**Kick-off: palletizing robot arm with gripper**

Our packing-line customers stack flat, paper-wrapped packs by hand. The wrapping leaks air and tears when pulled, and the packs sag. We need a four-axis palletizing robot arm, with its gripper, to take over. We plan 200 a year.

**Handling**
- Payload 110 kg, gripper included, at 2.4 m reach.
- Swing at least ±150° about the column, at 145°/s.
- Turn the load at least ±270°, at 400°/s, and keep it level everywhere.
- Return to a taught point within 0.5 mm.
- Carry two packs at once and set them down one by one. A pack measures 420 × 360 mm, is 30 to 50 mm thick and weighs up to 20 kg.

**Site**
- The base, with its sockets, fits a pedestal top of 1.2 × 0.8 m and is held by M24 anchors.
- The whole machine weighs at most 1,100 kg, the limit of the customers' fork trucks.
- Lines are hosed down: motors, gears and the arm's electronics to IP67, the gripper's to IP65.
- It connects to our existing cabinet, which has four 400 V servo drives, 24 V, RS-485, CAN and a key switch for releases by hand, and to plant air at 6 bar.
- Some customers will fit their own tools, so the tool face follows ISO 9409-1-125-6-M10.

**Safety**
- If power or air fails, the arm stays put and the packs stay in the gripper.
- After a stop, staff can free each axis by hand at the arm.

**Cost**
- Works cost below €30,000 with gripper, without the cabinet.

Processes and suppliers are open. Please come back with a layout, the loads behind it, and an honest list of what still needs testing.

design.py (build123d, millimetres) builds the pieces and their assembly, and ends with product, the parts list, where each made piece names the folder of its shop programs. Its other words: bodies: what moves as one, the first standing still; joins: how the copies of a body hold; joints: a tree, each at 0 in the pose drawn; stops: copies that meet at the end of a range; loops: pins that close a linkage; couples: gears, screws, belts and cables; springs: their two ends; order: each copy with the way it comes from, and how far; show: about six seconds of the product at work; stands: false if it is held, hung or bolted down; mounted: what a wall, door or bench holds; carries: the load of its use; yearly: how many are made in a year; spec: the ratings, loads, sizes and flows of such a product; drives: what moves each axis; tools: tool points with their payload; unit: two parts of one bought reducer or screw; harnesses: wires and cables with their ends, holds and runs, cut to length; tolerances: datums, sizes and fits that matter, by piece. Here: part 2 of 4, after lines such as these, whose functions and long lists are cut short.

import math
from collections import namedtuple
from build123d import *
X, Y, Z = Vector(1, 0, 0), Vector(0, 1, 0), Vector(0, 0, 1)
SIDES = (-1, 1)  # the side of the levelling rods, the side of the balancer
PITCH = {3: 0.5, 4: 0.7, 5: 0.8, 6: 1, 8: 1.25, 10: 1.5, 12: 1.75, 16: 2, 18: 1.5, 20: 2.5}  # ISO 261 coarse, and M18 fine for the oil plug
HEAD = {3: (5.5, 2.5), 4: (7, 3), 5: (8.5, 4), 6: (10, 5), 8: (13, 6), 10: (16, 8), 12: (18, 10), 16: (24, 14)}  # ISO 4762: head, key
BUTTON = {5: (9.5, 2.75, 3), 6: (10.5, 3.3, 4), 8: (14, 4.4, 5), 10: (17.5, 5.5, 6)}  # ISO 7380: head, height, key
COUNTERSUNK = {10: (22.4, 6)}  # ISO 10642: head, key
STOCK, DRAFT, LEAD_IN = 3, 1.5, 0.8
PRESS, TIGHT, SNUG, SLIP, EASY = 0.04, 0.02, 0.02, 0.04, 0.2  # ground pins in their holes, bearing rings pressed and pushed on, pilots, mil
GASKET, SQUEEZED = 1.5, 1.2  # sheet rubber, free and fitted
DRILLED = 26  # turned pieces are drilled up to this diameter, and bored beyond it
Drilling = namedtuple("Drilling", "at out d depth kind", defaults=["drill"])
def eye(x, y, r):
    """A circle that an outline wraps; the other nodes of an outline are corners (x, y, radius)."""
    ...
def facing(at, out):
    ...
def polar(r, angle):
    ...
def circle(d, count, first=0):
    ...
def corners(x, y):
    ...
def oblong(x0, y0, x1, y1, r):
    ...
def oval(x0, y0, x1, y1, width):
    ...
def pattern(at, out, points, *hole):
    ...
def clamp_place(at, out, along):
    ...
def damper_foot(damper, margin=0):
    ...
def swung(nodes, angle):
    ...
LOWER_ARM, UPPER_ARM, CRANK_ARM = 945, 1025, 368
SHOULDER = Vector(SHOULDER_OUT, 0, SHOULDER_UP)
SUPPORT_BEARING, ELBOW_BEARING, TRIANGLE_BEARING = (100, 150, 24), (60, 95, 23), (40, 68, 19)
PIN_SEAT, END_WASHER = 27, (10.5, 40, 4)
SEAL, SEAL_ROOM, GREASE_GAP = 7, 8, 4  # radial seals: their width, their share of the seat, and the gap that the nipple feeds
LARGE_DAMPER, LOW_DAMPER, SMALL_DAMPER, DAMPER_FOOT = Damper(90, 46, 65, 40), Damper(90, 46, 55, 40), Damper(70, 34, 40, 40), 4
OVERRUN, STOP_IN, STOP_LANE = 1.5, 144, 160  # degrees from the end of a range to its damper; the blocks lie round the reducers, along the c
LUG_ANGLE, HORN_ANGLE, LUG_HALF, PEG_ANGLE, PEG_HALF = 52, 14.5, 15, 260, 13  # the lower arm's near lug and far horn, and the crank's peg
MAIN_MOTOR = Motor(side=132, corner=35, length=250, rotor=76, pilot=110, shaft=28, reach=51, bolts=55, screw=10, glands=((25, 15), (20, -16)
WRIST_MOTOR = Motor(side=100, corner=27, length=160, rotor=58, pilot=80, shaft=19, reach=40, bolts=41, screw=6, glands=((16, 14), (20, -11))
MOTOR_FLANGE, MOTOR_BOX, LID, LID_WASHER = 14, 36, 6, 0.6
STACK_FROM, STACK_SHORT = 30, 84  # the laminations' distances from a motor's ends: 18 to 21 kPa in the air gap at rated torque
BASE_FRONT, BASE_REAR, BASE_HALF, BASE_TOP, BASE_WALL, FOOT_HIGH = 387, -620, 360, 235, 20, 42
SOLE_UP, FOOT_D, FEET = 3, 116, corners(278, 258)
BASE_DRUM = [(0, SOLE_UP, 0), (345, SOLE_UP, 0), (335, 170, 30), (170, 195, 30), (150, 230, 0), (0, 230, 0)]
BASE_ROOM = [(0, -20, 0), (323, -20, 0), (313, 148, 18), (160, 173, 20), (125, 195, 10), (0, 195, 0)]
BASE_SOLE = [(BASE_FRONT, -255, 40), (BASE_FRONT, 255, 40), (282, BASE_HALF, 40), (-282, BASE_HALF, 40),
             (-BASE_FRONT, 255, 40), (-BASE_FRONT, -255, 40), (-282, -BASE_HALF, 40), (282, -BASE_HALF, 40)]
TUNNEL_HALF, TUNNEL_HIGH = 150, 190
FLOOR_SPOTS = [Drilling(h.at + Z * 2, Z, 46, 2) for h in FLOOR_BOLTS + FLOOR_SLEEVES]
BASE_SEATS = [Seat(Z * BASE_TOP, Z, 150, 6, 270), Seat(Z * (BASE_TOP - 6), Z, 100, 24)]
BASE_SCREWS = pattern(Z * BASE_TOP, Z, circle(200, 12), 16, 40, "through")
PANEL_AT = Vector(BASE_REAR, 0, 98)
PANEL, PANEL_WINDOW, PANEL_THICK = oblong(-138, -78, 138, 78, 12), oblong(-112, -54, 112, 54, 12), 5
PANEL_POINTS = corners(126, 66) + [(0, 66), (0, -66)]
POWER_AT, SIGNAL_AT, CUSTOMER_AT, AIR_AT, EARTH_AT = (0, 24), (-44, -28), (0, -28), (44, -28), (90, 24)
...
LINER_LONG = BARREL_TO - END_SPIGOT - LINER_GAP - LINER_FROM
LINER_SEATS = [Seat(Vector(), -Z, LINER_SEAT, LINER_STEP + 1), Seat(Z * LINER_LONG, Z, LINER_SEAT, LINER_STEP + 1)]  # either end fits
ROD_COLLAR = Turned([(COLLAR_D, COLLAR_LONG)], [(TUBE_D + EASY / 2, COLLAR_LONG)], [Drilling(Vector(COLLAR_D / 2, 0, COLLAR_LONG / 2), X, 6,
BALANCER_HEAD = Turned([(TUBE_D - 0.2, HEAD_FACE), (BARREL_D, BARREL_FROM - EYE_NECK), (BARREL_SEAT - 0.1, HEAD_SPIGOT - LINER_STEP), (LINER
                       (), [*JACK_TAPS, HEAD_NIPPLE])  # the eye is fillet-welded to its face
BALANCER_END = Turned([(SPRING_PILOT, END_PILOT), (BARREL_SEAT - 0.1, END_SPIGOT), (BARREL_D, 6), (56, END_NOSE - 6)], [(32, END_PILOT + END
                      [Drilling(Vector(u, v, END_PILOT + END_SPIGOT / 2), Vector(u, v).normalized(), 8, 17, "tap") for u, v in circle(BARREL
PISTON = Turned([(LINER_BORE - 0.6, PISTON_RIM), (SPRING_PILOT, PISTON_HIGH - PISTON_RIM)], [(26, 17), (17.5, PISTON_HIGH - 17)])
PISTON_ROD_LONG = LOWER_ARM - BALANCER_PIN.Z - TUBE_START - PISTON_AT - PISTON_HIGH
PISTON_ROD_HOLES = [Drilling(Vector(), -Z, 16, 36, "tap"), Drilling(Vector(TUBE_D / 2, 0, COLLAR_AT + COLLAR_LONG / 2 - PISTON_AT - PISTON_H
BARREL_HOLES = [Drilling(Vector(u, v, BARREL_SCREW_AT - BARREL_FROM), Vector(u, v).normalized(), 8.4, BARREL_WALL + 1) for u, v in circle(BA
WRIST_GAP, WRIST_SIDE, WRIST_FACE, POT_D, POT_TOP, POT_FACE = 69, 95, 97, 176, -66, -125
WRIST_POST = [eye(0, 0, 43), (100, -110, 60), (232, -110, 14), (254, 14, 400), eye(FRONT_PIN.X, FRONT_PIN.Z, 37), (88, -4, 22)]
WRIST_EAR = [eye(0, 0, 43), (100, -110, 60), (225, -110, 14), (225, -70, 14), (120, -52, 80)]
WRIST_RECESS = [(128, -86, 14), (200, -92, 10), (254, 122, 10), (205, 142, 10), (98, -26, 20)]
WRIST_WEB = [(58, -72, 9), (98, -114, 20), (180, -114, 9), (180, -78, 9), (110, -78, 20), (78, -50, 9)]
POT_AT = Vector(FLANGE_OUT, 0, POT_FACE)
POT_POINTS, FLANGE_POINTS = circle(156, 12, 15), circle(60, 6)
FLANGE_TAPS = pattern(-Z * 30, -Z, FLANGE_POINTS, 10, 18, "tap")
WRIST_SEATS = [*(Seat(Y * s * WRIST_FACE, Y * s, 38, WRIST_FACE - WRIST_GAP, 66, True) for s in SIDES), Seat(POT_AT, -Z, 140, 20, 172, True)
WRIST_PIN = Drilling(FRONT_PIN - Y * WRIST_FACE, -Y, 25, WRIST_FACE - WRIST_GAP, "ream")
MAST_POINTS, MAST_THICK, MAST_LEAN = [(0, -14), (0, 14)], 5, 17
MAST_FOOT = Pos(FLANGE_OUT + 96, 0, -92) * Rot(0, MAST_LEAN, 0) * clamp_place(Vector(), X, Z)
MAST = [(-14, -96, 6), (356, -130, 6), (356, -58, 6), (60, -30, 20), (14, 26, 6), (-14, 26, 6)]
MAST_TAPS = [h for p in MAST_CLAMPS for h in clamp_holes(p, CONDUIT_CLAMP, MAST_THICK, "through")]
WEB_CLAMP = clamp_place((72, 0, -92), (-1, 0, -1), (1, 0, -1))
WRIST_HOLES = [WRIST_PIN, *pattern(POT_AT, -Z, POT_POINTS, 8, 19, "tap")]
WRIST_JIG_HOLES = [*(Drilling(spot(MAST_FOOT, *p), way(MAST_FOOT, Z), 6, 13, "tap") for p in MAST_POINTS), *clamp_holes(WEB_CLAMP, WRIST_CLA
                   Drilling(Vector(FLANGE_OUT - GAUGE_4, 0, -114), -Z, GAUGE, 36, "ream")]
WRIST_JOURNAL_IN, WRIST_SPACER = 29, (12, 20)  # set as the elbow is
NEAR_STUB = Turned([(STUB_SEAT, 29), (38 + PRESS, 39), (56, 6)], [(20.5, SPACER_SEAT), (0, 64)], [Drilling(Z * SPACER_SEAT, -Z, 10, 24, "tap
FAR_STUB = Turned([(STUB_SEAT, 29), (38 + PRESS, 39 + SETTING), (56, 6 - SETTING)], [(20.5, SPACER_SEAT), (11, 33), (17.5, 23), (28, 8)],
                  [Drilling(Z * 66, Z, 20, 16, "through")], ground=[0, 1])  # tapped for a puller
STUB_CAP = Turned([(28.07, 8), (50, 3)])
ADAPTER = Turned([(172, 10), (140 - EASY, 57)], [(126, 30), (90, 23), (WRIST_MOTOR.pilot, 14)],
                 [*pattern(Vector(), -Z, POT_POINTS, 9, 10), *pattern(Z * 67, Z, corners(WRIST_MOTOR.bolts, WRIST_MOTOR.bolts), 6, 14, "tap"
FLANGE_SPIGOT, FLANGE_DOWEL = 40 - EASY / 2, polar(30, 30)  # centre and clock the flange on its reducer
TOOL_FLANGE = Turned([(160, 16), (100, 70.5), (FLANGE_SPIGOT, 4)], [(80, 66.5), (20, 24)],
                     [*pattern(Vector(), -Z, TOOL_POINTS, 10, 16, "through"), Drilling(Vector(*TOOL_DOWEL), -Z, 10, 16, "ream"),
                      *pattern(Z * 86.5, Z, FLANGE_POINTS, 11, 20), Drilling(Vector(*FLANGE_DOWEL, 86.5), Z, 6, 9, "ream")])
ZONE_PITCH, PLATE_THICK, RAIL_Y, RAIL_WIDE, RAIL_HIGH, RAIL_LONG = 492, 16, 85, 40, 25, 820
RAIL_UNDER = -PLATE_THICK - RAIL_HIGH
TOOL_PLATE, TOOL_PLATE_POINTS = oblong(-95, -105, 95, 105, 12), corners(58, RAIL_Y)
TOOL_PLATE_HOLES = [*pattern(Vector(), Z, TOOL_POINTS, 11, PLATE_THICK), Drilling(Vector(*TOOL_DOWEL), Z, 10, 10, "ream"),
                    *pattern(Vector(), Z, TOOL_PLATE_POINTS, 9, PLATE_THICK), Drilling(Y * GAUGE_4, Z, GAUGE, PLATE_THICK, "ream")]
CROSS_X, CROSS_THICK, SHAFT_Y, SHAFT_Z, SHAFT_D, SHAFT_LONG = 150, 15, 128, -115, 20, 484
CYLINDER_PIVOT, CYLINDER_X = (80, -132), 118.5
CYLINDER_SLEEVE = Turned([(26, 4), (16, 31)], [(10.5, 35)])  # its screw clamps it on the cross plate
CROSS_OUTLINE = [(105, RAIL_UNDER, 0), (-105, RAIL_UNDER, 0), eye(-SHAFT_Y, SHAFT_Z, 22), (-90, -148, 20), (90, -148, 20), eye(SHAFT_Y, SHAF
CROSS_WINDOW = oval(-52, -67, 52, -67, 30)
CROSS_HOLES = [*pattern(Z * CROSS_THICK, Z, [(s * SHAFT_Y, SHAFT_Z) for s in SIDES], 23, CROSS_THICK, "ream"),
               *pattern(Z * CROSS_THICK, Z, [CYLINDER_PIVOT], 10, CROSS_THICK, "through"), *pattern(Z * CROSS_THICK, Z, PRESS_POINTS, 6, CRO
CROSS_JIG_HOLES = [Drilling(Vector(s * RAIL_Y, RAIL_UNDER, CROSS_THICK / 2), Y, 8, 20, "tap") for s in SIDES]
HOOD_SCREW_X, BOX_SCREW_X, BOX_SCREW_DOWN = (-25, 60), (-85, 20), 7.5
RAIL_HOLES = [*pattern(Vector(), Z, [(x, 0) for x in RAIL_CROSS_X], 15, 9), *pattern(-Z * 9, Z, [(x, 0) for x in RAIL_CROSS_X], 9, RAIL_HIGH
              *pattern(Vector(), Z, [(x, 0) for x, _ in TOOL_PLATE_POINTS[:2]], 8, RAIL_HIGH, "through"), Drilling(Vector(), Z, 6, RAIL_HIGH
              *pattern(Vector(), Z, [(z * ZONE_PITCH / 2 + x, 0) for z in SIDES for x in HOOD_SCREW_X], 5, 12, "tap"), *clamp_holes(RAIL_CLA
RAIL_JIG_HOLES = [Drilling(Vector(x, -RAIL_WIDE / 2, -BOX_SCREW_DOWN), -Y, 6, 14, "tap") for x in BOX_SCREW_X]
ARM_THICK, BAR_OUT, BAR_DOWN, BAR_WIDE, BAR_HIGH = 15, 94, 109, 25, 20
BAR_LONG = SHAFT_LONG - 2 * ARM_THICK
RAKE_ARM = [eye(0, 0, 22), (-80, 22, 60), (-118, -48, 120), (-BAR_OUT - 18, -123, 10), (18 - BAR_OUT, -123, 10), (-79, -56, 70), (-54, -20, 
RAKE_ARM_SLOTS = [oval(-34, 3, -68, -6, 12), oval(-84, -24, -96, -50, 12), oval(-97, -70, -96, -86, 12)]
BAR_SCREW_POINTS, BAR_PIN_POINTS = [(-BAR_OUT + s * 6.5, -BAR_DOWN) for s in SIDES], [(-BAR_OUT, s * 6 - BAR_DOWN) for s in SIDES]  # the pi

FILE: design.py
RAKE_ARM_HOLES = [Drilling(Z * ARM_THICK, Z, SHAFT_D, ARM_THICK, "ream"), *pattern(Z * ARM_THICK, Z, BAR_SCREW_POINTS, 6.6, ARM_THICK),
                  *pattern(Z * ARM_THICK, Z, BAR_PIN_POINTS, 4, ARM_THICK)]
RAKE_ARM_PIN = Drilling(Vector(0, 22.2, ARM_THICK / 2), Y, 6, 45)
RAKE_SWING, LEVER_LONG, LEVER_THICK, CLEVIS = 60, 50, 15, 25
LEVER_END = polar(LEVER_LONG, RAKE_SWING / 2 - 90)
LEVER = [eye(0, 0, 20), eye(*LEVER_END, 12)]
LEVER_PIN_AT = Vector(-CYLINDER_X, LEVER_END[0] - SHAFT_Y, LEVER_END[1] + SHAFT_Z)
CYLINDER_AT = Vector(-CYLINDER_X, *CYLINDER_PIVOT)
CYLINDER_SHUT, CYLINDER_STROKE, CYLINDER_PORTS = (LEVER_PIN_AT - CYLINDER_AT).length, 50, (35, 115)
LEVER_HOLES = [Drilling(Z * LEVER_THICK, Z, SHAFT_D, LEVER_THICK, "ream"), Drilling(Vector(*LEVER_END, LEVER_THICK), Z, 12, LEVER_THICK, "ream")]
LEVER_PIN = Drilling(Vector(-20, 0, LEVER_THICK / 2), -X, 6, 44)
SHAFT_HOLES = [*(Drilling(Vector(s * (SHAFT_LONG - ARM_THICK) / 2, 0, SHAFT_D / 2), Z, 6, SHAFT_D) for s in SIDES), Drilling(Vector(-CYLINDER_X, -SHAFT_D / 2, 0), -Y, 6, SHAFT_D)]
SPACER_LONG = BAR_LONG / 2 - CROSS_X - CROSS_THICK / 2 - 2
FINGER_D, FINGER_PITCH, FINGER_DROP, FINGER_LONG, FINGER_BEND = 12, 79, 76, 190, 18
FINGER_X = [(k - 2.5) * FINGER_PITCH for k in range(6)]
STRIP_LONG, STRIP_WIDE, STRIP_HIGH, STRIP_OFF, STRIP_POST = 300, 10, 20, 40, (6, 10)  # a fender that stands off the bar on three posts
STRIP_SCREW_X = (-141, 0, 141)
BAR_HOLES = [*(Drilling(Vector(x, 0, -BAR_HIGH / 2), -Z, FINGER_D + 0.1, BAR_HIGH) for x in FINGER_X),
             *(Drilling(Vector(e * BAR_LONG / 2, u + BAR_OUT, 0), X * e, 6, 12, "tap") for e in SIDES for u, _ in BAR_SCREW_POINTS),
             *(Drilling(Vector(x, -BAR_WIDE / 2, 0), -Y, 5, 12, "tap") for x in STRIP_SCREW_X)]
BAR_PIN_HOLES = [Drilling(Vector(e * BAR_LONG / 2, 0, v + BAR_DOWN), X * e, 4, 14, "blind") for e in SIDES for _, v in BAR_PIN_POINTS]
STRIP_HOLES = [Drilling(Vector(x, -STRIP_WIDE / 2, 0), -Y, 5.5, STRIP_WIDE) for x in STRIP_SCREW_X]
# Each zone has its own press plate, on a guided cylinder outside and a plain one inside that share a valve.
# Raised, its rubber facing stands 76 over the fingers, which lift a pack by 16 as they swing.
# Pressed with 820 N, the facing (friction 0.7) and the fingers (0.25) hold a pack with 840 N, twice what axis 1 throws it outward with.
PRESS_HALF, PRESS_SIDE, HELPER_SIDE, GUIDE_D, GUIDE_Y = 22, 56, 30, 16, 39
PRESS_X, PRESS_BORE, PRESS_STROKE, PAD_Z, PAD_THICK, PAD_HALF, PAD_END = CROSS_THICK / 2 + CROSS_X + PRESS_HALF, 32, 50, -202, 3, 185, 224
FACING_THICK, FACING_HOLE, FACING_WINDOW = 4, 13, oblong(PRESS_X - 21, -55, PRESS_X + 21, 55, 4)  # the screws' heads lie sunk in it
SLIDE_POINTS, HELPER_TOP = corners(12, 44), -84
PAD_POINTS = [*((PRESS_X + u, v) for u, v in SLIDE_POINTS), (-PRESS_X, 0)]
SLIDE_TAPS, HELPER_TAP = pattern(Z * PAD_Z, -Z, SLIDE_POINTS, 6, 12, "through"), Drilling(Z * PAD_Z, -Z, 6, 12, "tap")
PAD_SLOTS = [oval(k * FINGER_PITCH, s * 45, k * FINGER_PITCH, s * 85, 36) for k in range(-2, 2) for s in SIDES]
PAD_EDGE = [node for x in FINGER_X for node in ((x - 14, -PAD_HALF, 5), (x - 14, -135, 10), (x + 14, -135, 10), (x + 14, -PAD_HALF, 5))]
PAD_OUTLINE = [(s * x, s * y, r) for s in (1, -1) for x, y, r in [(-PAD_END, -PAD_HALF, 5), *PAD_EDGE, (PAD_END, -PAD_HALF, 5)]]
HOOD_WALL, HOOD_BOTTOM = 3, -168
HOOD_BLOCKS = [(-140, 84, 184, -13), (-182, -110, 158, -13), (-143, -48, 187, 17), (-135, -56, 192, -40), (-127, -64, 196, -64)]  # x from, x to, half width, top
HOOD_NOTCHES = [(100, 144, RAIL_UNDER - 5), (100, 110, -PLATE_THICK), (-145, 111, 0), (-145, 170, -128)]  # x to, half width, top
HOOD_POINTS = [(x, s * RAIL_Y) for x in HOOD_SCREW_X for s in SIDES]
BOX_AT, BOX_SIZE = Vector(-38, -150, 11), (145, 90, 88)
# Each zone has three valves, and each valve works one rake or one press alone: its two ports lie one over the other, toward its zone
VALVE_HALF, VALVE_PORTS, PRESS_VALVE, INNER_VALVE, OUTER_VALVE = 36, (-59, -73), 50, 10, -30
# A two-point switch on each rake's cylinder reports shut and open, and one on each press raised and on a pack
SENSOR_LONG, SENSOR_WIDE, SENSOR_HIGH, SENSOR_CABLE = 42, 4, 5, 2.9
RAKE_SENSOR, PRESS_SENSOR = clamp_place((89, 0, -23.5), -Z, X), clamp_place((-9, SENSOR_HIGH - PRESS_SIDE, -48), -Y, Z)
INPUT_POINTS, INPUT_PROUD = [(-66, -56), (-66, -72), (-81, -64)], 1


# Features

def bends(nodes):
    """An anticlockwise outline as its bends: (start, end, centre, radius), the radius negative where it is hollow."""
    nodes = [(Vector(n[0], n[1]), n[2], n[3] if len(n) > 3 else 0) for n in nodes]
    ways = []
    for (a, _, ra), (b, _, rb) in zip(nodes, nodes[1:] + nodes[:1]):
        ways.append((b - a).normalized().rotate(Axis.Z, math.degrees(math.asin((ra - rb) / (b - a).length))))
    found = []
    for (at, r, wrap), come, go in zip(nodes, ways[-1:] + ways, ways):
        turn = math.atan2(come.cross(go).Z, come.dot(go))
        r = wrap or math.copysign(r, turn)
        centre = at if wrap else at - come * r * math.tan(turn / 2) + Z.cross(come) * r
        found.append((centre - Z.cross(come) * r, centre - Z.cross(go) * r, centre, r))
    return found


def outline(nodes):
    turns, edges = bends(nodes), []
    for (start, end, centre, r), following in zip(turns, turns[1:] + turns[:1]):
        if r:
            edges.append(Edge.make_tangent_arc(start, Z.cross(start - centre) / r, end))
        edges.append(Edge.make_line(end, following[0]))
    return Face(Wire(edges))


def prism(nodes, low, high, plane=Plane.XY, mode=Mode.ADD):
    extrude(plane.offset(low) * outline(nodes), high - low, dir=plane.z_dir, mode=mode)


def cut_across(nodes, y0, y1):
    prism(nodes, -max(y0, y1), -min(y0, y1), Plane.XZ, Mode.SUBTRACT)


def mound(nodes, high, edge, draft=DRAFT):
    """An outline raised with draft, its top edge rounded."""
    with BuildPart() as part:
        extrude(outline(nodes), high, taper=draft)
        if edge:
            fillet(part.faces().sort_by(Axis.Z)[-1].edges(), edge)
    return part.part


def slab(nodes, y0, y1, edge, draft=DRAFT):
    """A side outline between two values of y, drafted both ways from its middle, its edges rounded."""
    half, middle = mound(nodes, abs(y1 - y0) / 2, edge, draft), Plane.XZ.offset(-(y0 + y1) / 2)
    with BuildPart() as part:
        add(middle * half)
        mirror(about=middle)
    return part.part


def spin(nodes, place=Location(), mode=Mode.ADD):
    add(place * Solid.revolve(Plane.XZ * outline(nodes), 360, Axis.Z), mode=mode)


def barrel(at, out, d, depth, rise=0, mode=Mode.ADD):
    """A cylinder that reaches depth under a face and rise above it."""
    add(facing(Vector(at) - out * depth, out) * Solid.make_cylinder(d / 2, depth + rise), mode=mode)


def bore(at, out, d, depth, rise=0):
    barrel(at, out, d, depth, rise, Mode.SUBTRACT)


def block(x0, x1, y0, y1, z0, z1, mode=Mode.ADD):
    add(Pos(x0, y0, z0) * Solid.make_box(x1 - x0, y1 - y0, z1 - z0), mode=mode)


def cutter(at, out, points):
    return facing(at, out) * Solid.revolve(Plane.XZ * Face(Wire.make_polygon(list(dict.fromkeys([(0, points[0][1]), *points, (0, points[-1][1])])))), 360, Axis.Z)


def boss(at, out, d, depth, rise=0):
    """A round pad with draft."""
    slope = math.tan(math.radians(DRAFT))
    add(cutter(at, out, [(d / 2 - slope * rise, rise), (d / 2 + slope * depth, -depth)]))


def bore_seats(seats, stock=0):
    """Seats as bored, or as cored where stock is left."""
    for s in seats:
        r, floor = s.d / 2 - stock, -s.depth + (-1 if s.through else stock)
        points = [(r, stock + 1), (r, floor)] if stock else [(r + LEAD_IN, 0), (r, -LEAD_IN), (r, floor)]
        add(cutter(s.at, s.out, points), mode=Mode.SUBTRACT)


def drilled_depth(hole):
    return hole.depth + 2 * PITCH[hole.d] if hole.kind == "tap" else hole.depth


def drill(holes):
    tools = []
    for h in holes:
        points = [(h.d / 2, 0), (h.d / 2, -h.depth)]
        if h.kind == "tap":
            points += [((h.d - PITCH[h.d]) / 2, z) for z in (-h.depth, -drilled_depth(h))]
        elif h.kind in ("ream", "blind"):
            points.append((0, -h.depth - 0.3 * h.d))
        tools.append(cutter(h.at, h.out, points))
    if tools:
        add(tools, mode=Mode.SUBTRACT)


def stepped(steps, inside=False, nose=()):
    """The (radius, z) points of a row of steps, each proud corner chamfered."""
    points, z, sign = [], 0, -1 if inside else 1
    for k, (d, length) in enumerate(steps):
        drops = [sign * (d - steps[j][0]) / 2 if 0 <= j < len(steps) else 9 for j in (k - 1, k + 1)]
        first, last = (LEAD_IN if drop > 1.5 and d > DRILLED * inside else 0 for drop in drops)
        points += [(d / 2 - sign * first, z), (d / 2, z + first), (d / 2, z + length - last), (d / 2 - sign * last, z + length)]
        z += length
    if nose:
        points[-2:] = [(d / 2, z - nose[1]), (d / 2 - nose[0], z)]
    return list(dict.fromkeys(points))


def turn(piece):
    outside = stepped(piece.outside, nose=piece.nose)
    inside = stepped(piece.inside, True) or [(0, 0), (0, outside[-1][1])]
    revolve(Plane.XZ * Face(Wire.make_polygon(outside + inside[::-1])), Axis.Z)
    drill(piece.holes)


def ring(inner, outer, z0, z1, mode=Mode.ADD):
    spin(oblong(inner / 2, z0, outer / 2, z1, 0), mode=mode)


def hexagon(flats, z0, z1, mode=Mode.ADD):
    prism([(*p, 0) for p in circle(flats / math.cos(math.pi / 6), 6)], z0, z1, mode=mode)


def plate(nodes, thick, holes=(), windows=()):
    """A flat blank with round holes (points, diameter) and windows."""
    rounds = [Wire.make_circle(d / 2, Plane((*p, 0))) for points, d in holes for p in points]
    extrude(Face(outline(nodes).outer_wire(), rounds + [outline(w).outer_wire() for w in windows]), thick, dir=Z)


def involute_wheel(teeth):
    """Section of a 20 degree spur wheel, with a tooth on +x."""
    pitch, slope = MODULE * teeth / 2, math.radians(20)
    radii = (max(pitch - 1.25 * MODULE, pitch * math.cos(slope)), pitch, pitch + MODULE + 0.1)
    unwound = lambda a: math.tan(a) - a
    half = [math.degrees((math.pi * MODULE / 2 - BACKLASH) / (2 * pitch) + unwound(slope) - unwound(math.acos(min(pitch * math.cos(slope) / r, 1)))) for r in radii]
    root, edges = pitch - 1.25 * MODULE, []
    for k in range(teeth):
        at, step = 360 * k / teeth, 360 / teeth
        for s in SIDES:
            edges.append(Edge.make_three_point_arc(*(polar(r, at + s * a) for r, a in zip(radii, half))))
            if radii[0] > root:
                edges.append(Edge.make_line(polar(root, at + s * half[0]), polar(radii[0], at + s * half[0])))
        edges.append(Edge.make_line(polar(radii[2], at - half[2]), polar(radii[2], at + half[2])))
        edges.append(Edge.make_line(polar(root, at + half[0]), polar(root, at + step - half[0])))
    return Face(Wire(edges))


# Castings: each body is as cast with stock, and as milled without

def base_room():
    with BuildPart() as part:
        spin(BASE_ROOM)
        add(Pos(0, 0, -10) * mound(oblong(BASE_REAR + 24, BASE_WALL - TUNNEL_HALF, -180, TUNNEL_HALF - BASE_WALL, 20), TUNNEL_HIGH - BASE_WALL + 6, 10))
    return part.part


def base_body(stock=0):
    with BuildPart() as part:
        spin(BASE_DRUM)
        add(Pos(0, 0, SOLE_UP) * mound(BASE_SOLE, FOOT_HIGH - SOLE_UP, 8, 3))
        add(Pos(0, 0, SOLE_UP) * mound(oblong(BASE_REAR + 4, -TUNNEL_HALF, -200, TUNNEL_HALF, 26), TUNNEL_HIGH - SOLE_UP, 16))
        for angle in (20, 62, 118, 160):  # ribs to the feet
            loft([Rot(0, 0, angle) * Pos(0, 0, z) * outline(oblong(-x, -y, x, y, 6)) for x, y, z in ((396, 12, 20), (328, 8, 150))])
        boss(Z * BASE_TOP, Z, BASE_SEATS[0].boss, 20, stock)
        add(Rot(0, 0, DRAIN_ANGLE) * Pos(0, 0, 185) * mound(oblong(128, -20, DRAIN_OUT, 20, 5), 44, 3))
        prism(PANEL, -30, 0, Plane(facing(PANEL_AT, -X)))
        for foot in FEET:
            boss(foot, -Z, FOOT_D, SOLE_UP + 1, stock)
        boss(BASE_GAUGE.at, Z, 30, 24)
        add(base_room(), mode=Mode.SUBTRACT)
        add(Pos(0, STOP_AT.Y, 166) * Rot(180, 0, 0) * mound(oblong(-222, -11, 222, 11, 6), 56, 4))  # takes the stop pin's moment to the drum
        boss(STOP_AT, Z, STOP_SEAT.boss, STOP_SEAT.depth + 12, stock)
        prism(oblong(-14, STOP_AT.Y + 36, 14, STOP_SCREW.at.Y, 4), 165, STOP_SCREW.at.Z + 14)  # seat of the stop pin's screw
        prism(PANEL_WINDOW, -40, 10, Plane(facing(PANEL_AT, -X)), Mode.SUBTRACT)
        add(Pos(BASE_CLAMP.position.X, 0, 198) * Rot(180, 0, 0) * mound(oblong(0, -15, 22, 15, 4), 136, 3, 0))
        for rib in PAN_RIBS:
            high = (175 if rib.position.X < -BASE_FRONT else 156) - PAN_UP
            add(rib * Pos(0, 0, high) * Rot(180, 0, 0) * mound(oblong(-12, -12, 24, 12, 5), high, 0, 1.1))
        bore(Z * BASE_TOP, Z, 90, 60, stock)
        bore_seats([*BASE_SEATS, STOP_SEAT], stock)
    return part.part


def make_base():
    with BuildPart() as part:
        add(base_body())
        drill(FLOOR_SPOTS)
        drill(BASE_HOLES)
        for hole in DRAIN_HOLES:
            drill([hole])
    return part.part

def frame_body(stock=0):
    on_axis_2 = Pos(SHOULDER)
    with BuildPart() as part:
        ring(0, RING_D, RING_BOTTOM, DECK_BOTTOM + 10)
        add([cutter((u, v, RING_BOTTOM), -Z, [(13, 0), (12, -56), (6, -62)]) for u, v in circle(RING_D + 4, RING_LUGS, 180 / RING_LUGS - 90)[1:-1]], mode=Mode.SUBTRACT)
        add(slab([(-28, RING_BOTTOM + 1, 6), (28, RING_BOTTOM + 1, 6), (33, DECK_BOTTOM + 8, 6), (-33, DECK_BOTTOM + 8, 6)], -DECK_SIDE + 1, -200, 4))  # fixed stop
        add(Pos(0, 0, DECK_BOTTOM) * mound(DECK, DECK_TOP - DECK_BOTTOM, 10))
        spin([(0, 440, 0), (214, 440, 0), (208, DECK_CROWN, 24), (0, DECK_CROWN, 0)])
        add(slab([(150, 436, 10), (340, 432, 12), (356, 472, 10), (150, 478, 10)], -190, 190, 6, 0.5))
        add(on_axis_2 * slab(NEAR_CHEEK, -CHEEK_OUT, -CHEEK_IN, 16))
        add(on_axis_2 * slab(FAR_CHEEK, CHEEK_IN, CHEEK_OUT, 10))
        add(on_axis_2 * slab(CHEEK_POCKET, 18 - CHEEK_OUT, -120, 0, 5), mode=Mode.SUBTRACT)
        add(on_axis_2 * slab(BALANCER_LUG, 120, BALANCER_FACE - 3, 6))
        add(on_axis_2 * slab(LUG_FOOT, 130, 192, 0))
        barrel(FRAME_PINS[1].at, Y, 44, 10, stock)
        spin([(0, -68, 0), (45, -68, 0), (42, -48, 20), (25, -22, 30), (24, stock, 0), (0, stock, 0)], facing(FRAME_PINS[0].at, -Y))
        add(on_axis_2 * slab(oblong(-220, -162, -180, -118, 6), -232, -200, 3))
        add(on_axis_2 * slab([(*n[:3], n[3] + 9) for n in CABLE_WINDOW], -CHEEK_OUT - 5, -200, 4))
        add(on_axis_2 * slab(NUMBER_PAD, -CHEEK_OUT - 1.5, -210, 1))
        add(on_axis_2 * slab(CHEEK_BLEND, 15 - CHEEK_OUT, -CHEEK_IN - 15, 0))
        boss(FRAME_GAUGES[2].at, -Y, 18, 8)
        for pad, damper in ((FRONT_PAD, LARGE_DAMPER), (PEG_PAD, SMALL_DAMPER)):
            prism(pad, STOP_LANE - damper.wide, CHEEK_IN + 24, Plane(facing(SHOULDER, -Y)))
        prism(REAR_PAD, -STOP_LANE, LARGE_DAMPER.wide - STOP_LANE, Plane(facing(SHOULDER, -Y)))
        for s in [*FRAME_SEATS[:2], SLEEVE_SEAT]:
            boss(s.at, s.out, s.boss, 20, stock)
        prism(BAY_COVER, -20, stock, Plane(facing(BAY_AT, Y)))
        prism(oblong(-69, -69, 69, 69, 16), -30, stock, Plane(MOTOR_1_AT))
        add([place * Pos(0, 0, -42) * mound(oblong(-16, -30, 16, 30, 8), 42, 0) for place in (FRAME_ARM_CLAMP, FRAME_TRAY_CLAMP)])
        prism(BAY, -BAY_DEEP - 2, 10, Plane(facing(BAY_AT, Y)), Mode.SUBTRACT)
        prism(SOCKET_PLATE, -BAY_DEEP - 4, stock - BAY_DEEP, Plane(facing(BAY_AT, Y)))
        prism(BAY_PASSAGE, -80, 0, Plane(facing(BAY_AT, Y)), Mode.SUBTRACT)
        prism(CABLE_WINDOW, 150, 240, Plane(facing(SHOULDER, -Y)), Mode.SUBTRACT)
        prism(CABLE_RECESS, 150, 190, Plane(facing(SHOULDER, -Y)), Mode.SUBTRACT)
        for s in FRAME_SEATS[:2]:
            bore(s.at - s.out * s.depth, s.out, REDUCER_PILOT + 6, 36)
        spin(GEAR_ROOM, mode=Mode.SUBTRACT)
        bore(MOTOR_1_AT, Z, 78, 70)
        bore_seats([*FRAME_SEATS, SLEEVE_BORE], stock)
    return part.part


def make_frame():
    with BuildPart() as part:
        add(frame_body())
        drill(FORK_LIFT_SINKS)
        drill(FRAME_HOLES)
    return part.part


def gear_cover_body(stock=0):
    with BuildPart() as part:
        spin([(0, -stock, 0), (COVER_D / 2 - 0.3 - stock / 30, -stock, 0), (COVER_D / 2, 10.4, 2), (164.5, 10.8, 2), (159, COVER_DOME, 6),
              (91, COVER_DOME, 2), (90 - stock / 4, COVER_HIGH + stock, 0), (0, COVER_HIGH + stock, 0)])
        if stock:
            add(cutter(Vector(), -Z, [(REDUCER_PILOT / 2 - stock + 0.5, stock), (REDUCER_PILOT / 2 - stock, -COVER_SEATS[0].depth)]), mode=Mode.SUBTRACT)
        else:
            bore_seats(COVER_SEATS[:1])
        boss(Z * COVER_HUB, -Z, 190, 4)  # keeps the motor's screws out of the oil
        add([Pos(0, 0, COVER_DOME - 1) * mound(rib, 3, 1, 10) for rib in COVER_RIBS])
    return part.part


def make_gear_cover():
    with BuildPart() as part:
        add(gear_cover_body())
        bore_seats(COVER_SEATS[1:])
        drill(COVER_SPOTS)
        drill(COVER_HOLES)
    return part.part


def lower_arm_room():
    with BuildPart() as part:
        add(slab(LOWER_ROOM, LOWER_WALL - LOWER_HALF, LOWER_HALF - LOWER_WALL, 12, 3))
        spin([(0, 50, 0), (86, 50, 0), (98, 63, 0), (158, 63, 0), (208, 110, 0), (0, 110, 0)], facing(Vector(), -Y), Mode.SUBTRACT)
        bore(Y * OUTPUT_FACE, Y, 250, 30)
        prism(LOWER_MOUTH, -84, 44, Plane.XZ)
    return part.part


def lower_arm_body(stock=0):
    with BuildPart() as part:
        add(slab(LOWER_OUTLINE, -LOWER_HALF, LOWER_HALF, 22, 3))
        spin([(0, SUPPORT_SIDE, 0), (150, SUPPORT_SIDE, 20), (200, 125, 0), (0, 125, 0)], facing(Vector(), -Y), Mode.SUBTRACT)  # room for the crank
        for s in LOWER_SEATS:
            boss(s.at, s.out, s.boss, 28, stock)
        add(facing(SYNC_AT + Y * 34, -Y) * mound(oblong(-26, -14, 26, 14, 5), 34, 1))
        add(LOWER_CLAMP * Pos(0, 0, -16) * mound(oblong(-18, -32, 18, 32, 8), 16, 3))
        add(lower_arm_room(), mode=Mode.SUBTRACT)
        cut_across(LOWER_FORK, -FORK_GAP, FORK_GAP)
        add(Plane.XZ.offset(66) * mound(swung(STOP_FINGER, LUG_ANGLE), STOP_LANE - 68, 3, 1.1))
        add(Plane.XZ.offset(66) * mound(LUG_WEB, LOWER_HALF - 68, 3))
        add((Plane.XZ.offset(HORN_FROM) * mound(swung(STOP_FINGER, HORN_ANGLE), STOP_LANE - 2 - HORN_FROM + stock, 0, 1.1)).mirror(Plane.XZ))
        add((Plane.XZ.offset(HORN_FROM) * mound(HORN_WEB, OUTPUT_FACE - 3 - HORN_FROM, 3)).mirror(Plane.XZ))
        for s in SIDES:
            prism(TAIL_WEDGE, 52 * s - 25, 52 * s + 25, Plane(facing(Z * LOWER_ARM, -Y)))
        cut_across(LOWER_WINDOW, 80, 130)
        for window in LOWER_REAR_WINDOWS:
            prism(window, -30, 20, Plane.YZ, Mode.SUBTRACT)
        bore(-Y * SUPPORT_FACE, -Y, 136, 40)
        bore_seats(LOWER_SEATS, stock)
    return part.part


def make_lower_arm():
    with BuildPart() as part:
        add(lower_arm_body())
        drill(LOWER_HOLES)
    return part.part


def crank_body(stock=0):
    with BuildPart() as part:
        prism(CRANK_OUTLINE, 0, 130, Plane.XZ)
        prism(CRANK_PLAN, -200, 200, mode=Mode.INTERSECT)
        fillet([e for e in part.edges() if abs(e.tangent_at(0.5).Y) < 0.9 and not (e.geom_type == GeomType.LINE and abs(e.tangent_at(0.5).Z) > 0.999)], 8)
        add(slab(CRANK_FORK, -61, 63, 9))
        add(FOLD_DAMPER * Pos(0, 0, -47) * mound(damper_foot(LOW_DAMPER, 2), 47, 0, 0.5))
        add(CRANK_HEEL * Pos(0, 0, 24) * Rot(180, 0, 0) * mound(damper_foot(LARGE_DAMPER, 1), 24, 3))
        add(slab(PEG_WEB, -120, -88, 5))
        add(Plane.XZ.offset(104) * mound(PEG, CHEEK_IN - 108 + stock, 0, 1.1))
        for s in CRANK_SEATS:
            boss(s.at, s.out, s.boss, 20, stock)
        cut_across(CRANK_GAP, -EAR_GAP, EAR_GAP)
        barrel(-Y * SUPPORT_FACE, Y, 116, 10, stock)  # shoulder of the support bearing
        if stock:
            barrel(-Y * 58, Y, SUPPORT_BEARING[0] + 2 * stock, 24, stock)
        else:
            add(cutter(-Y * 58, Y, [(50 - LEAD_IN, 0), (50, -LEAD_IN), (50, -24)]))
        bore_seats([*CRANK_SEATS, CRANK_BORE], stock)
    return part.part


def make_crank():
    with BuildPart() as part:
        add(crank_body())
        drill(CRANK_HOLES)
    return part.part


def drive_rod_body(stock=0):
    with BuildPart() as part:
        add(slab(ROD_OUTLINE, -23, 23, 7))
        for s in SIDES:
            add(slab(ROD_FLUTE, s * 9, s * 39, 7, 15), mode=Mode.SUBTRACT)
        for s in ROD_SEATS:
            barrel(s.at, s.out, s.boss, 2 * ROD_HALF, stock)
            bore(s.at, s.out, 62, 2 * ROD_HALF)
        bore_seats(ROD_SEATS, stock)
    return part.part


def make_drive_rod():
    with BuildPart() as part:
        add(drive_rod_body())
    return part.part


def upper_arm_body(stock=0):
    with BuildPart() as part:
        add(slab(UPPER_OUTLINE, -UPPER_HALF, UPPER_HALF, 15))
        add(slab([(112, 62, 6), (218, 68, 6), (218, 86, 6), (112, 98, 6)], -UPPER_HALF - 2, -50, 1.5))  # pad for the rating plate
        add(UPPER_HANGERS[1] * Rot(180, 0, 0) * Pos(0, 0, 2) * mound(oblong(-16, -27, 16, 27, 8), UPPER_WALL, 1.5))
        add(slab(UPPER_LUG, -44, -14, 4))
        for x, z in UPPER_BOSSES:
            boss((x, UPPER_HALF + 5, z), Y, 20, 11)
        for p in SIDE_POSTS:
            add(p * Pos(0, 0, -12) * mound(oval(0, -24, 0, 24, 26), 12, 2))
        add(TOP_POST * slab(oblong(-14, -12, 14, 0, 2), -36, 36, 0, 0))
        add(slab(UPPER_ROOM, UPPER_WALL - UPPER_HALF, UPPER_HALF - UPPER_WALL, 8), mode=Mode.SUBTRACT)
        for s in UPPER_SEATS:
            boss(s.at, s.out, s.boss, 30 if s.through else s.depth + GREASE_GAP + SEAL, stock)
        cut_across(TAIL_GAP, -EAR_GAP, EAR_GAP)
        prism(oblong(-150, -BRIDGE_HALF, 76, BRIDGE_HALF, 20), -10, 60, mode=Mode.SUBTRACT)  # the harness comes in
        spin(BRIDGE, facing(Vector(), Y))
        prism(oval(-252, 0, -222, 0, 44), 0, 50, mode=Mode.SUBTRACT)
        prism(oval(-190, 20, -110, 20, 44), 100, 200, mode=Mode.SUBTRACT)  # the tool's lines go out
        prism(oblong(905, -28, 1120, 28, 24), -60, 20, mode=Mode.SUBTRACT)  # the wrist's cables go out
        cut_across(UPPER_WINDOW, -70, -40)
        add(Plane.XZ.offset(UPPER_HALF + 1) * Rot(180, 0, 0) * mound([eye(x, -z, r + 7) for x, z, _, r in UPPER_WINDOW], 8, 0, 45), mode=Mode.SUBTRACT)
        for window in UPPER_FAR_WINDOWS:
            cut_across(window, 40, 70)
        bore_seats(UPPER_SEATS + SEAL_SEATS, stock)
    return part.part


def make_upper_arm():
    with BuildPart() as part:
        add(upper_arm_body())
        drill(UPPER_HOLES)
        drill(GREASE_WAYS)
    return part.part


def triangle_body(stock=0):
    with BuildPart() as part:
        prism(TRIANGLE_OUTLINE, 100, 300, Plane.XZ)
        prism(TRIANGLE_PLAN, -100, 300, mode=Mode.INTERSECT)
        fillet([e for e in part.edges() if abs(e.tangent_at(0.5).Y) < 0.9 and not (e.geom_type == GeomType.LINE and abs(e.tangent_at(0.5).Z) > 0.999)], 6)
        for pocket, outer, inner in TRIANGLE_POCKETS:
            tip = pocket[0][0]
            for s, face in zip(SIDES, (inner, outer)):
                add(slab(pocket, -face - 13, -face + 13, 4, 8).rotate(Axis((tip, -face, 0), Z), s * math.copysign(POCKET_SLOPE, tip)), mode=Mode.SUBTRACT)
        cut_across(TRIANGLE_SLOT, -300, -100)
        barrel(-Y * TRIANGLE_OUT, -Y, TRIANGLE_SEATS[0].boss, TRIANGLE_OUT - TRIANGLE_IN + stock, stock)
        for h in TRIANGLE_PINS:
            barrel(h.at, h.out, 46, 20, stock)
        bore_seats([*TRIANGLE_SEATS, TRIANGLE_WAIST._replace(depth=TRIANGLE_WAIST.depth + stock)], stock)
    return part.part


def make_triangle():
    with BuildPart() as part:
        add(triangle_body())
        drill(TRIANGLE_HOLES)
    return part.part


def wrist_housing_body(stock=0):
    with BuildPart() as part:
        add(slab(WRIST_POST, -WRIST_SIDE, -WRIST_GAP, 7))
        add(slab(WRIST_RECESS, -WRIST_SIDE - 6, -WRIST_SIDE + 6, 3, 30), mode=Mode.SUBTRACT)
        add(slab(WRIST_EAR, WRIST_GAP, WRIST_SIDE, 7))
        add(slab(WRIST_WEB, -84, 84, 5))
        spin([(0, 2, 0), (POT_D / 2, 2, 0), (POT_D / 2, POT_TOP - POT_FACE, 6), (0, POT_TOP - POT_FACE, 0)], Pos(POT_AT))
        for s in WRIST_SEATS:
            barrel(s.at, s.out, s.boss, 20, stock)
        barrel(WRIST_PIN.at, -Y, 46, 10, stock)
        add(MAST_FOOT * Pos(0, 0, -22) * mound(oblong(-14, -26, 14, 26, 6), 22, 2))
        add(WEB_CLAMP * Pos(0, 0, -12) * mound(oblong(-13, -24, 13, 24, 6), 12, 2))
        bore(POT_AT + Z * 20, -Z, 146, 90)
        bore_seats(WRIST_SEATS, stock)
    return part.part


def make_wrist_housing():
    with BuildPart() as part:
        add(wrist_housing_body())
        drill(WRIST_HOLES + WRIST_JIG_HOLES)
    return part.part


# Turned pieces

def make_cable_sleeve():
    with BuildPart() as part:
        turn(CABLE_SLEEVE)
    return part.part


def make_stop_pin():
    with BuildPart() as part:
        turn(STOP_PIN)
        block(-30, 30, -30, -STOP_FLAT, 0, STOP_LONG, Mode.SUBTRACT)
    return part.part


def make_rod_pin():
    with BuildPart() as part:
        turn(ROD_PIN)
    return part.part


def make_rod_sleeve():
    with BuildPart() as part:
        turn(ROD_SLEEVE)
    return part.part


def make_rod_ring():
    with BuildPart() as part:
        turn(ROD_RING)
    return part.part


def make_near_journal():
    with BuildPart() as part:
        turn(NEAR_JOURNAL)
    return part.part


def make_far_journal():
    with BuildPart() as part:
        turn(FAR_JOURNAL)
    return part.part


def make_elbow_cap():
    with BuildPart() as part:
        turn(ELBOW_CAP)
    return part.part


def make_pivot_pin():
    with BuildPart() as part:
        turn(PIVOT_PIN)
    return part.part


def make_pivot_cap():
    with BuildPart() as part:
        turn(PIVOT_CAP)
    return part.part


def make_balancer_head():
    with BuildPart() as part:
        turn(BALANCER_HEAD)
    return part.part


def make_balancer_end():
    with BuildPart() as part:
        turn(BALANCER_END)
    return part.part


def make_spring_seat():
    with BuildPart() as part:
        turn(PISTON)
    return part.part


def make_rod_collar():
    with BuildPart() as part:
        turn(ROD_COLLAR)
    return part.part

def make_near_stub():
    with BuildPart() as part:
        turn(NEAR_STUB)
    return part.part


def make_far_stub():
    with BuildPart() as part:
        turn(FAR_STUB)
    return part.part


def make_stub_cap():
    with BuildPart() as part:
        turn(STUB_CAP)
    return part.part


def make_motor_adapter():
    with BuildPart() as part:
        turn(ADAPTER)
    return part.part


def make_tool_flange():
    with BuildPart() as part:
        turn(TOOL_FLANGE)
    return part.part


def make_cylinder_sleeve():
    with BuildPart() as part:
        turn(CYLINDER_SLEEVE)
    return part.part


def make_pinion():
    with BuildPart() as part:
        turn(PINION)
        extrude(involute_wheel(PINION_TEETH), 46, dir=Z, mode=Mode.INTERSECT)
        wide, _, proud = MAIN_MOTOR.key
        block(0, MAIN_MOTOR.shaft / 2 + proud + 0.3, -wide / 2, wide / 2, 0, 46, Mode.SUBTRACT)  # DIN 6885 keyway
    return part.part


def make_centre_gear():
    with BuildPart() as part:
        turn(CENTRE_GEAR)
        extrude(involute_wheel(GEAR_TEETH), GEAR_WIDE, dir=Z, mode=Mode.INTERSECT)
    return part.part


# Milled pieces

def make_rod_eye():
    with BuildPart() as part:
        prism(EYE_OUTLINE, -EYE_WIDE / 2, EYE_WIDE / 2)
        chamfer(part.edges().filter_by(Plane.XY), EYE_EDGE)
        bore_seats(EYE_SEATS)
        bore(X * EYE_NECK, X, TUBE_D + 0.2, EYE_SOCKET)
    return part.part


def make_tool_plate():
    with BuildPart() as part:
        prism(TOOL_PLATE, -PLATE_THICK, 0)
        add(cutter(Z * 5, Z, [(39.98 - LEAD_IN, 0), (39.98, -LEAD_IN), (39.98, -5)]))  # pilot, ISO 9409-1-125-6-M10
        drill(TOOL_PLATE_HOLES)
    return part.part


def make_cross_plate():
    with BuildPart() as part:
        plate(CROSS_OUTLINE, CROSS_THICK, windows=[CROSS_WINDOW])
        drill(CROSS_HOLES + CROSS_JIG_HOLES)
    return part.part


def make_rake_arm():
    with BuildPart() as part:
        plate(RAKE_ARM, ARM_THICK, windows=RAKE_ARM_SLOTS)
        drill(RAKE_ARM_HOLES)
        drill([RAKE_ARM_PIN])
    return part.part


def make_rake_lever():
    with BuildPart() as part:
        plate(LEVER, LEVER_THICK)
        drill(LEVER_HOLES)
        drill([LEVER_PIN])
    return part.part


# Sawn and bent pieces

def make_lower_tube():
    with BuildPart() as part:
        ring(TUBE_D - 2 * TUBE_WALL, TUBE_D, 0, LOWER_ARM - 2 * TUBE_START)
        drill([TUBE_VENT])
    return part.part


def make_upper_tube():
    with BuildPart() as part:
        ring(TUBE_D - 2 * TUBE_WALL, TUBE_D, 0, UPPER_ARM - 2 * TUBE_START)
        drill([TUBE_VENT])
    return part.part


def make_balancer_barrel():
    with BuildPart() as part:
        ring(BARREL_D - 2 * BARREL_WALL, BARREL_D, 0, BARREL_TO - BARREL_FROM)
        bore_seats(BARREL_SEATS)
        drill(BARREL_HOLES)
    return part.part


def make_balancer_liner():
    with BuildPart() as part:
        ring(LINER_BORE, LINER_D, 0, LINER_LONG)
        bore_seats(LINER_SEATS)
    return part.part


def make_balancer_rod():
    with BuildPart() as part:
        ring(0, TUBE_D, 0, PISTON_ROD_LONG)
        drill(PISTON_ROD_HOLES)
    return part.part


def make_balancer_spring():
    with BuildPart() as part:
        ring(SPRING_D - 2 * SPRING_WIRE, SPRING_D, 0, SPRING_FITTED)
    return part.part


def make_elbow_spacer():
    with BuildPart() as part:
        ring(*ELBOW_SPACER, -JOURNAL_IN - SPACER_SEAT, JOURNAL_IN + SPACER_SEAT)
    return part.part


def make_wrist_spacer():
    with BuildPart() as part:
        ring(*WRIST_SPACER, -WRIST_JOURNAL_IN - SPACER_SEAT, WRIST_JOURNAL_IN + SPACER_SEAT)
    return part.part


def make_rail():
    with BuildPart() as part:
        block(-RAIL_LONG / 2, RAIL_LONG / 2, -RAIL_WIDE / 2, RAIL_WIDE / 2, -RAIL_HIGH, 0)
        drill(RAIL_HOLES + RAIL_JIG_HOLES)
    return part.part


def make_rake_shaft():
    with BuildPart() as part:
        barrel(X * SHAFT_LONG / 2, X, SHAFT_D, SHAFT_LONG)
        drill(SHAFT_HOLES)
    return part.part


def make_shaft_spacer():
    with BuildPart() as part:
        ring(21, 25, 0, SPACER_LONG)
    return part.part


def make_rake_bar():
    with BuildPart() as part:
        Box(BAR_LONG, BAR_WIDE, BAR_HIGH)
        drill(BAR_HOLES + BAR_PIN_HOLES)
    return part.part


def make_bar_strip():
    with BuildPart() as part:
        Box(STRIP_LONG, STRIP_WIDE, STRIP_HIGH)
        drill(STRIP_HOLES)
    return part.part


def make_strip_post():
    with BuildPart() as part:
        ring(*STRIP_POST, 0, STRIP_OFF)
    return part.part


def make_finger():
    with BuildPart() as part:
        with BuildLine(Plane.YZ) as path:
            FilletPolyline((0, 0), (0, -FINGER_DROP), (FINGER_LONG, -FINGER_DROP), radius=FINGER_BEND)
        with BuildSketch():
            Circle(FINGER_D / 2)
        sweep(path=path.line)
    return part.part


# Sheet pieces, hood and board

def make_base_pan():
    with BuildPart() as part:
        plate(BASE_PAN, PAN_THICK, [(PAN_POINTS, 6.6)])
    return part.part


def make_connector_plate():
    with BuildPart() as part:
        plate(PANEL, PANEL_THICK, [(PANEL_POINTS, 6.6), ([SIGNAL_AT, CUSTOMER_AT, AIR_AT], 20.5), (POWER_POINTS, 4), ([EARTH_AT], 6)], [POWER_WINDOW])
    return part.part


def make_plate_gasket():
    with BuildPart() as part:
        plate(PANEL, GASKET, [(PANEL_POINTS, 6.6)], [PANEL_WINDOW])
    return part.part


def make_board_cover():
    with BuildPart() as part:
        plate(BAY_COVER, BAY_COVER_THICK, [(BAY_POINTS, 5.5), (BUTTON_POINTS, BUTTON_HOLE), (GUARD_POINTS, 4)])
    return part.part


def make_board_gasket():
    with BuildPart() as part:
        plate(BAY_COVER, GASKET, [(BAY_POINTS, 5.5)], [BAY])
    return part.part


def make_socket_plate():
    with BuildPart() as part:
        plate(SOCKET_PLATE, SOCKET_PLATE_THICK, [(BOARD_POINTS, 4.5), (SOCKET_POINTS, 20.5)])
    return part.part


def make_socket_gasket():
    with BuildPart() as part:
        plate(SOCKET_PLATE, GASKET, [(BOARD_POINTS, 4.5)], [BAY_PASSAGE])
    return part.part


def make_sync_plate():
    with BuildPart() as part:
        plate(SYNC_PLATE, SYNC_THICK, [(SYNC_POINTS, 5.5)])
    return part.part


def make_button_guard():
    with BuildPart() as part:
        plate(GUARD, LID, [(GUARD_POINTS, 4.5), (BUTTON_POINTS, 16)])
    return part.part


def make_button_membrane():
    with BuildPart() as part:
        plate(GUARD, GASKET, [(GUARD_POINTS, 4.5)])
    return part.part


def octagon(motor, inset=0):
    a = motor.side / 2 - inset
    b = motor.side / 2 - motor.corner - inset * math.tan(math.pi / 8)
    return [(x, y, 5) for x, y in ((a, -b), (a, b), (b, a), (-b, a), (-a, b), (-a, -b), (-b, -a), (b, -a))]


def lid_points(motor):
    return corners(*[(motor.side - motor.corner) / 2 - 6] * 2)


def make_motor_lid():
    with BuildPart() as part:
        plate(octagon(MAIN_MOTOR), LID, [(lid_points(MAIN_MOTOR), 5.5)])
    return part.part


def make_wrist_motor_lid():
    with BuildPart() as part:
        plate(octagon(WRIST_MOTOR), LID, [(lid_points(WRIST_MOTOR), 5.5)])
    return part.part


def make_lid_gasket():
    with BuildPart() as part:
        plate(octagon(MAIN_MOTOR), GASKET, [(lid_points(MAIN_MOTOR), 5.5)], [octagon(MAIN_MOTOR, 15)])
    return part.part


def make_wrist_lid_gasket():
    with BuildPart() as part:
        plate(octagon(WRIST_MOTOR), GASKET, [(lid_points(WRIST_MOTOR), 5.5)], [octagon(WRIST_MOTOR, 15)])
    return part.part


def make_conduit_mast():
    with BuildPart() as part:
        plate(MAST, MAST_THICK, [(MAST_POINTS, 6.6)])
        drill(MAST_TAPS)
    return part.part


def make_press_plate():
    with BuildPart() as part:
        plate(PAD_OUTLINE, PAD_THICK, [(PAD_POINTS, 6.6)], PAD_SLOTS)
    return part.part


def make_press_facing():
    with BuildPart() as part:
        plate(PAD_OUTLINE, FACING_THICK, [(PAD_POINTS[-1:], FACING_HOLE)], [*PAD_SLOTS, FACING_WINDOW])
    return part.part


def hood_form(inset=0):
    with BuildPart() as part:
        for x0, x1, half, top in HOOD_BLOCKS:
            add(Pos(0, 0, HOOD_BOTTOM) * mound(oblong(x0 + inset, inset - half, x1 - inset, half - inset, 11 - inset), top - inset - HOOD_BOTTOM, 4 - inset, 1))
    return part.part


def make_hood():
    with BuildPart() as part:
        add(hood_form())
        add(hood_form(HOOD_WALL), mode=Mode.SUBTRACT)
        for x, half, top in HOOD_NOTCHES:
            add(Pos(0, 0, HOOD_BOTTOM) * mound(oblong(-200, -half, x, half, 0), top - HOOD_BOTTOM, 0, 1), mode=Mode.SUBTRACT)
        drill(pattern(Z * (HOOD_WALL - PLATE_THICK), Z, HOOD_POINTS, 6, HOOD_WALL))
    return part.part


def make_measurement_board():
    with BuildPart() as part:
        plate(oblong(-BOARD_LONG / 2, -BOARD_WIDE / 2, BOARD_LONG / 2, BOARD_WIDE / 2, 0), BOARD_THICK,
              [(BOARD_POINTS, 4.3), ([(x + s * CELL_LUG[0], y + s * CELL_LUG[1]) for x, y in CELL_POINTS for s in SIDES], 2.6)])
    return part.part


# Servo motors: flange at z = 0, shaft toward -z, glands toward -y

def motor_case(m):
    with BuildPart() as part:
        prism(oblong(-m.side / 2, -m.side / 2, m.side / 2, m.side / 2, 10), 0, MOTOR_FLANGE)
        prism(octagon(m, 1), MOTOR_FLANGE, m.length - MOTOR_BOX)
        prism(octagon(m), m.length - MOTOR_BOX, m.length)
        ring(0, m.pilot - SLIP, -5, 0)
        ring(0, m.side - 12, 16, m.length - MOTOR_BOX - 4, Mode.SUBTRACT)
        prism(octagon(m, 8), m.length - MOTOR_BOX, m.length, mode=Mode.SUBTRACT)
        for p in lid_points(m):
            barrel((*p, m.length), Z, 12, MOTOR_BOX)
        block(-24, 24, m.side / 2 - 32, m.side / 2 - 20, m.length - MOTOR_BOX, m.length - 8)  # power and signal sockets
        ring(0, m.shaft + 7.06, -5, 16, Mode.SUBTRACT)
        ring(m.pilot + 4, m.pilot + 12, 0, 2.3, Mode.SUBTRACT)
        drill(pattern(Vector(), -Z, corners(m.bolts, m.bolts), 1.1 * m.screw, MOTOR_FLANGE) + motor_taps(m))
    return part.part


def motor_taps(m):
    glands = [Drilling(Vector(x, -m.side / 2, m.length - MOTOR_BOX / 2), -Y, d, 12, "through") for d, x in m.glands]
    return glands + pattern(Z * m.length, Z, lid_points(m), 5, 12, "tap")


def motor_stator(m):
    with BuildPart() as part:
        ring(m.rotor + 2, m.side - 12, STACK_FROM, m.length - STACK_SHORT)
        ring(m.rotor + 8, m.side - 22, STACK_FROM - 11, m.length - STACK_SHORT + 11)
    return part.part


def motor_brake(m):
    with BuildPart() as part:
        ring(22, m.side - 12, m.length - 70, m.length - MOTOR_BOX - 4)
        ring(0, 54, m.length - 61, m.length, Mode.SUBTRACT)  # its coil lies round the resolver
    return part.part


def motor_resolver(m):
    with BuildPart() as part:
        ring(21, 52, m.length - 60, m.length - MOTOR_BOX - 4)
    return part.part


def motor_rotor(m):
    with BuildPart() as part:
        ring(0, m.shaft, -m.reach, -6)
        ring(0, m.shaft + 7, -6, STACK_FROM)
        ring(0, m.rotor, STACK_FROM, m.length - STACK_SHORT)
        ring(0, 20, m.length - STACK_SHORT, m.length - MOTOR_BOX - 5)
        add(shaft_key(m), mode=Mode.SUBTRACT)
        drill([Drilling(-Z * m.reach, -Z, *m.centre, "tap")])
    return part.part


def shaft_key(m):  # DIN 6885
    with BuildPart() as part:
        wide, sunk, proud = m.key
        block(m.shaft / 2 - sunk, m.shaft / 2 + proud, -wide / 2, wide / 2, 4 - m.reach, -11)
    return part.part


# Cycloidal reducers

def input_gear(m, d):
    with BuildPart() as part:
        ring(1.1 * m.centre[0], d, -m.reach - 16, -6)
        ring(0, m.shaft, -m.reach - 1, -6, Mode.SUBTRACT)
        wide, _, proud = m.key
        block(0, m.shaft / 2 + proud + 0.3, -wide / 2, wide / 2, -m.reach, -6, Mode.SUBTRACT)
    return part.part


def make_turn_reducer_case():
    with BuildPart() as part:
        spin([(r, z, 0) for r, z in ((125.03, 243), (146, 243), (150, 312), (160, 350), (160, 362), (196, 362), (196, RING_SEAT), (159.98, RING_SEAT), (159.98, 404), (125.03, 404))])
        for z in TURN_BEARINGS_AT:
            ring(0, 280, z, z + 24, Mode.SUBTRACT)
        ring(315.4, 321, TURN_SEAL_AT - 2, TURN_SEAL_AT + 2, Mode.SUBTRACT)
        drill([Drilling(h.at, Z, 13.5, 22) for h in RING_SCREWS])
    return part.part


def make_turn_reducer_output():
    with BuildPart() as part:
        ring(112, 250, BASE_TOP, 402)
        ring(112, 150 - SLIP, BASE_TOP - 5, BASE_TOP)
        for z in TURN_BEARINGS_AT:
            ring(240, 280, z - 0.03, z + 24.03, Mode.SUBTRACT)
        for d in BASE_SEALS:
            ring(d - 1, d + 7, BASE_TOP, BASE_TOP + 2.3, Mode.SUBTRACT)
        ring(0, 140.06, 373.9, 402, Mode.SUBTRACT)
        ring(0, 150.06, 381.95, 394.05, Mode.SUBTRACT)
        drill([Drilling(h.at + Z * 150, Z, 17.5, 150) for h in BASE_SCREWS] + [Drilling(h.at + Z * 167, Z, 26, 17) for h in BASE_SCREWS])
    return part.part


def make_turn_reducer_input():
    with BuildPart() as part:
        ring(106, 140, 374, 416)
        ring(106, 150, 382, 394)  # its bearing
        ring(106, 152, 416, GEAR_UP)
        ring(106, 116, GEAR_UP, GEAR_UP + 9)
        drill(GEAR_TAPS)
    return part.part


def make_shoulder_reducer_case():
    with BuildPart() as part:
        ring(236.06, REDUCER_PILOT - SLIP, -85, CASE_FLANGE + 7.5)
        ring(236.06, COVER_D - 2, 0, CASE_FLANGE)
        ring(0, 270, CASE_FLANGE, CASE_FLANGE + 8, Mode.SUBTRACT)  # open to the oil plugs
        for z in SHOULDER_BEARINGS_AT:
            ring(0, 266, z, z + 20, Mode.SUBTRACT)
        for z in CASE_SEALS_AT:
            ring(REDUCER_PILOT - 4.8, REDUCER_PILOT + 1, z - 2, z + 2, Mode.SUBTRACT)
        drill(pattern(Z * CASE_FLANGE, Z, COVER_POINTS, 13.5, CASE_FLANGE))
    return part.part


def make_shoulder_reducer_output():
    with BuildPart() as part:
        ring(44.06, 236, OUTPUT_FACE - CHEEK_SEAT, 14)
        ring(0, 100 - SLIP, OUTPUT_FACE - CHEEK_SEAT - 6, -60)
        for z in SHOULDER_BEARINGS_AT:
            ring(226, 266, z - 0.03, z + 20.03, Mode.SUBTRACT)
        for d in OUTPUT_SEALS:
            ring(d - 1, d + 7, OUTPUT_FACE - CHEEK_SEAT, OUTPUT_FACE - CHEEK_SEAT + 2.3, Mode.SUBTRACT)
        drill(pattern(Vector(), Z, OUTPUT_POINTS, 13, CHEEK_SEAT - OUTPUT_FACE) + pattern(Z * 14, Z, OUTPUT_POINTS, 20, 14))
    return part.part


def make_wrist_reducer_case():
    with BuildPart() as part:
        ring(104.06, 126 - SLIP, 0, 28)
        ring(104.06, 172, -15, 0)
        ring(104.06, 136, -26, -15)
        ring(0, 116.06, -12.03, 4.03, Mode.SUBTRACT)
        ring(121.2, 127, WRIST_SEAL_AT - 2, WRIST_SEAL_AT + 2, Mode.SUBTRACT)
        drill(pattern(Vector(), -Z, POT_POINTS, 9, -15))
    return part.part


def make_wrist_reducer_output():
    with BuildPart() as part:
        ring(0, 104, -30, 26)
        ring(0, 116, -12, 4)  # its main bearing
        drill([Drilling(Z * 26, Z, 32.06, 30), Drilling(-Z * 30, -Z, 40, 5), Drilling(Vector(*FLANGE_DOWEL, -30), -Z, 6.02, 10), *FLANGE_TAPS])
    return part.part


# Standard parts

def cap_screw(d, length):
    with BuildPart() as part:
        head, key = HEAD[d]
        add(cutter(Vector(), Z, [(head / 2 - d / 12, d), (head / 2, 0.9 * d), (head / 2, 0), (d / 2, 0), (d / 2, -length)]))
        hexagon(key, 0.45 * d, d, Mode.SUBTRACT)
    return part.part


def button_screw(d, length):
    with BuildPart() as part:
        head, high, key = BUTTON[d]
        add(cutter(Vector(), Z, [(0.62 * key, high), (0.43 * head, 0.5 * high), (head / 2, 0.15 * high), (head / 2, 0), (d / 2, 0), (d / 2, -length)]))
        hexagon(key, 0.3 * high, high, Mode.SUBTRACT)
    return part.part


def countersunk_screw(d, length):
    with BuildPart() as part:
        head, key = COUNTERSUNK[d]
        add(cutter(Vector(), Z, [(head / 2, 0), (d / 2, (d - head) / 2), (d / 2, -length)]))
        hexagon(key, -0.45 * d, 0, Mode.SUBTRACT)
    return part.part


def make_post_washer():
    (_, outer, thick), (head, _) = END_WASHER, COUNTERSUNK[10]
    with BuildPart() as part:
        spin([(head / 2 - thick, 0, 0), (outer / 2, 0, 0), (outer / 2, thick, 0), (head / 2, thick, 0)])
    return part.part


def set_screw(d, length):
    with BuildPart() as part:
        add(cutter(Vector(), Z, [(d / 2, 0), (d / 2, 0.6 - length), (d / 2 - 0.6, -length)]))
        hexagon(d / 2, -0.75 * d, 0, Mode.SUBTRACT)
    return part.part


def sleeve(inner, outer, length):
    with BuildPart() as part:
        ring(inner, outer, 0, length)
    return part.part


def bearing(inner, outer, width):
    race = inner + 0.4 * (outer - inner)
    with BuildPart() as inside:
        ring(inner, race, 0, width)
        ring(inner, race + 6, 0.2 * width, 0.8 * width)  # rollers
    with BuildPart() as outside:
        ring(race + 0.06, outer, 0, width)
        ring(0, race + 6.06, 0.2 * width - 0.03, 0.8 * width + 0.03, Mode.SUBTRACT)
    return inside.part, outside.part


def o_ring(inner, cord):
    with BuildPart() as part:
        Torus((inner + cord) / 2, cord / 2)
    return part.part


def gland(thread, cable):
    with BuildPart() as part:
        ring(cable, thread, -8, 0)
        prism([(*p, 0) for p in circle(thread + 6, 6, 30)], 0, 5)
        ring(0, thread + 2, 5, 20)
        ring(0, cable, 0, 20, Mode.SUBTRACT)
    return part.part
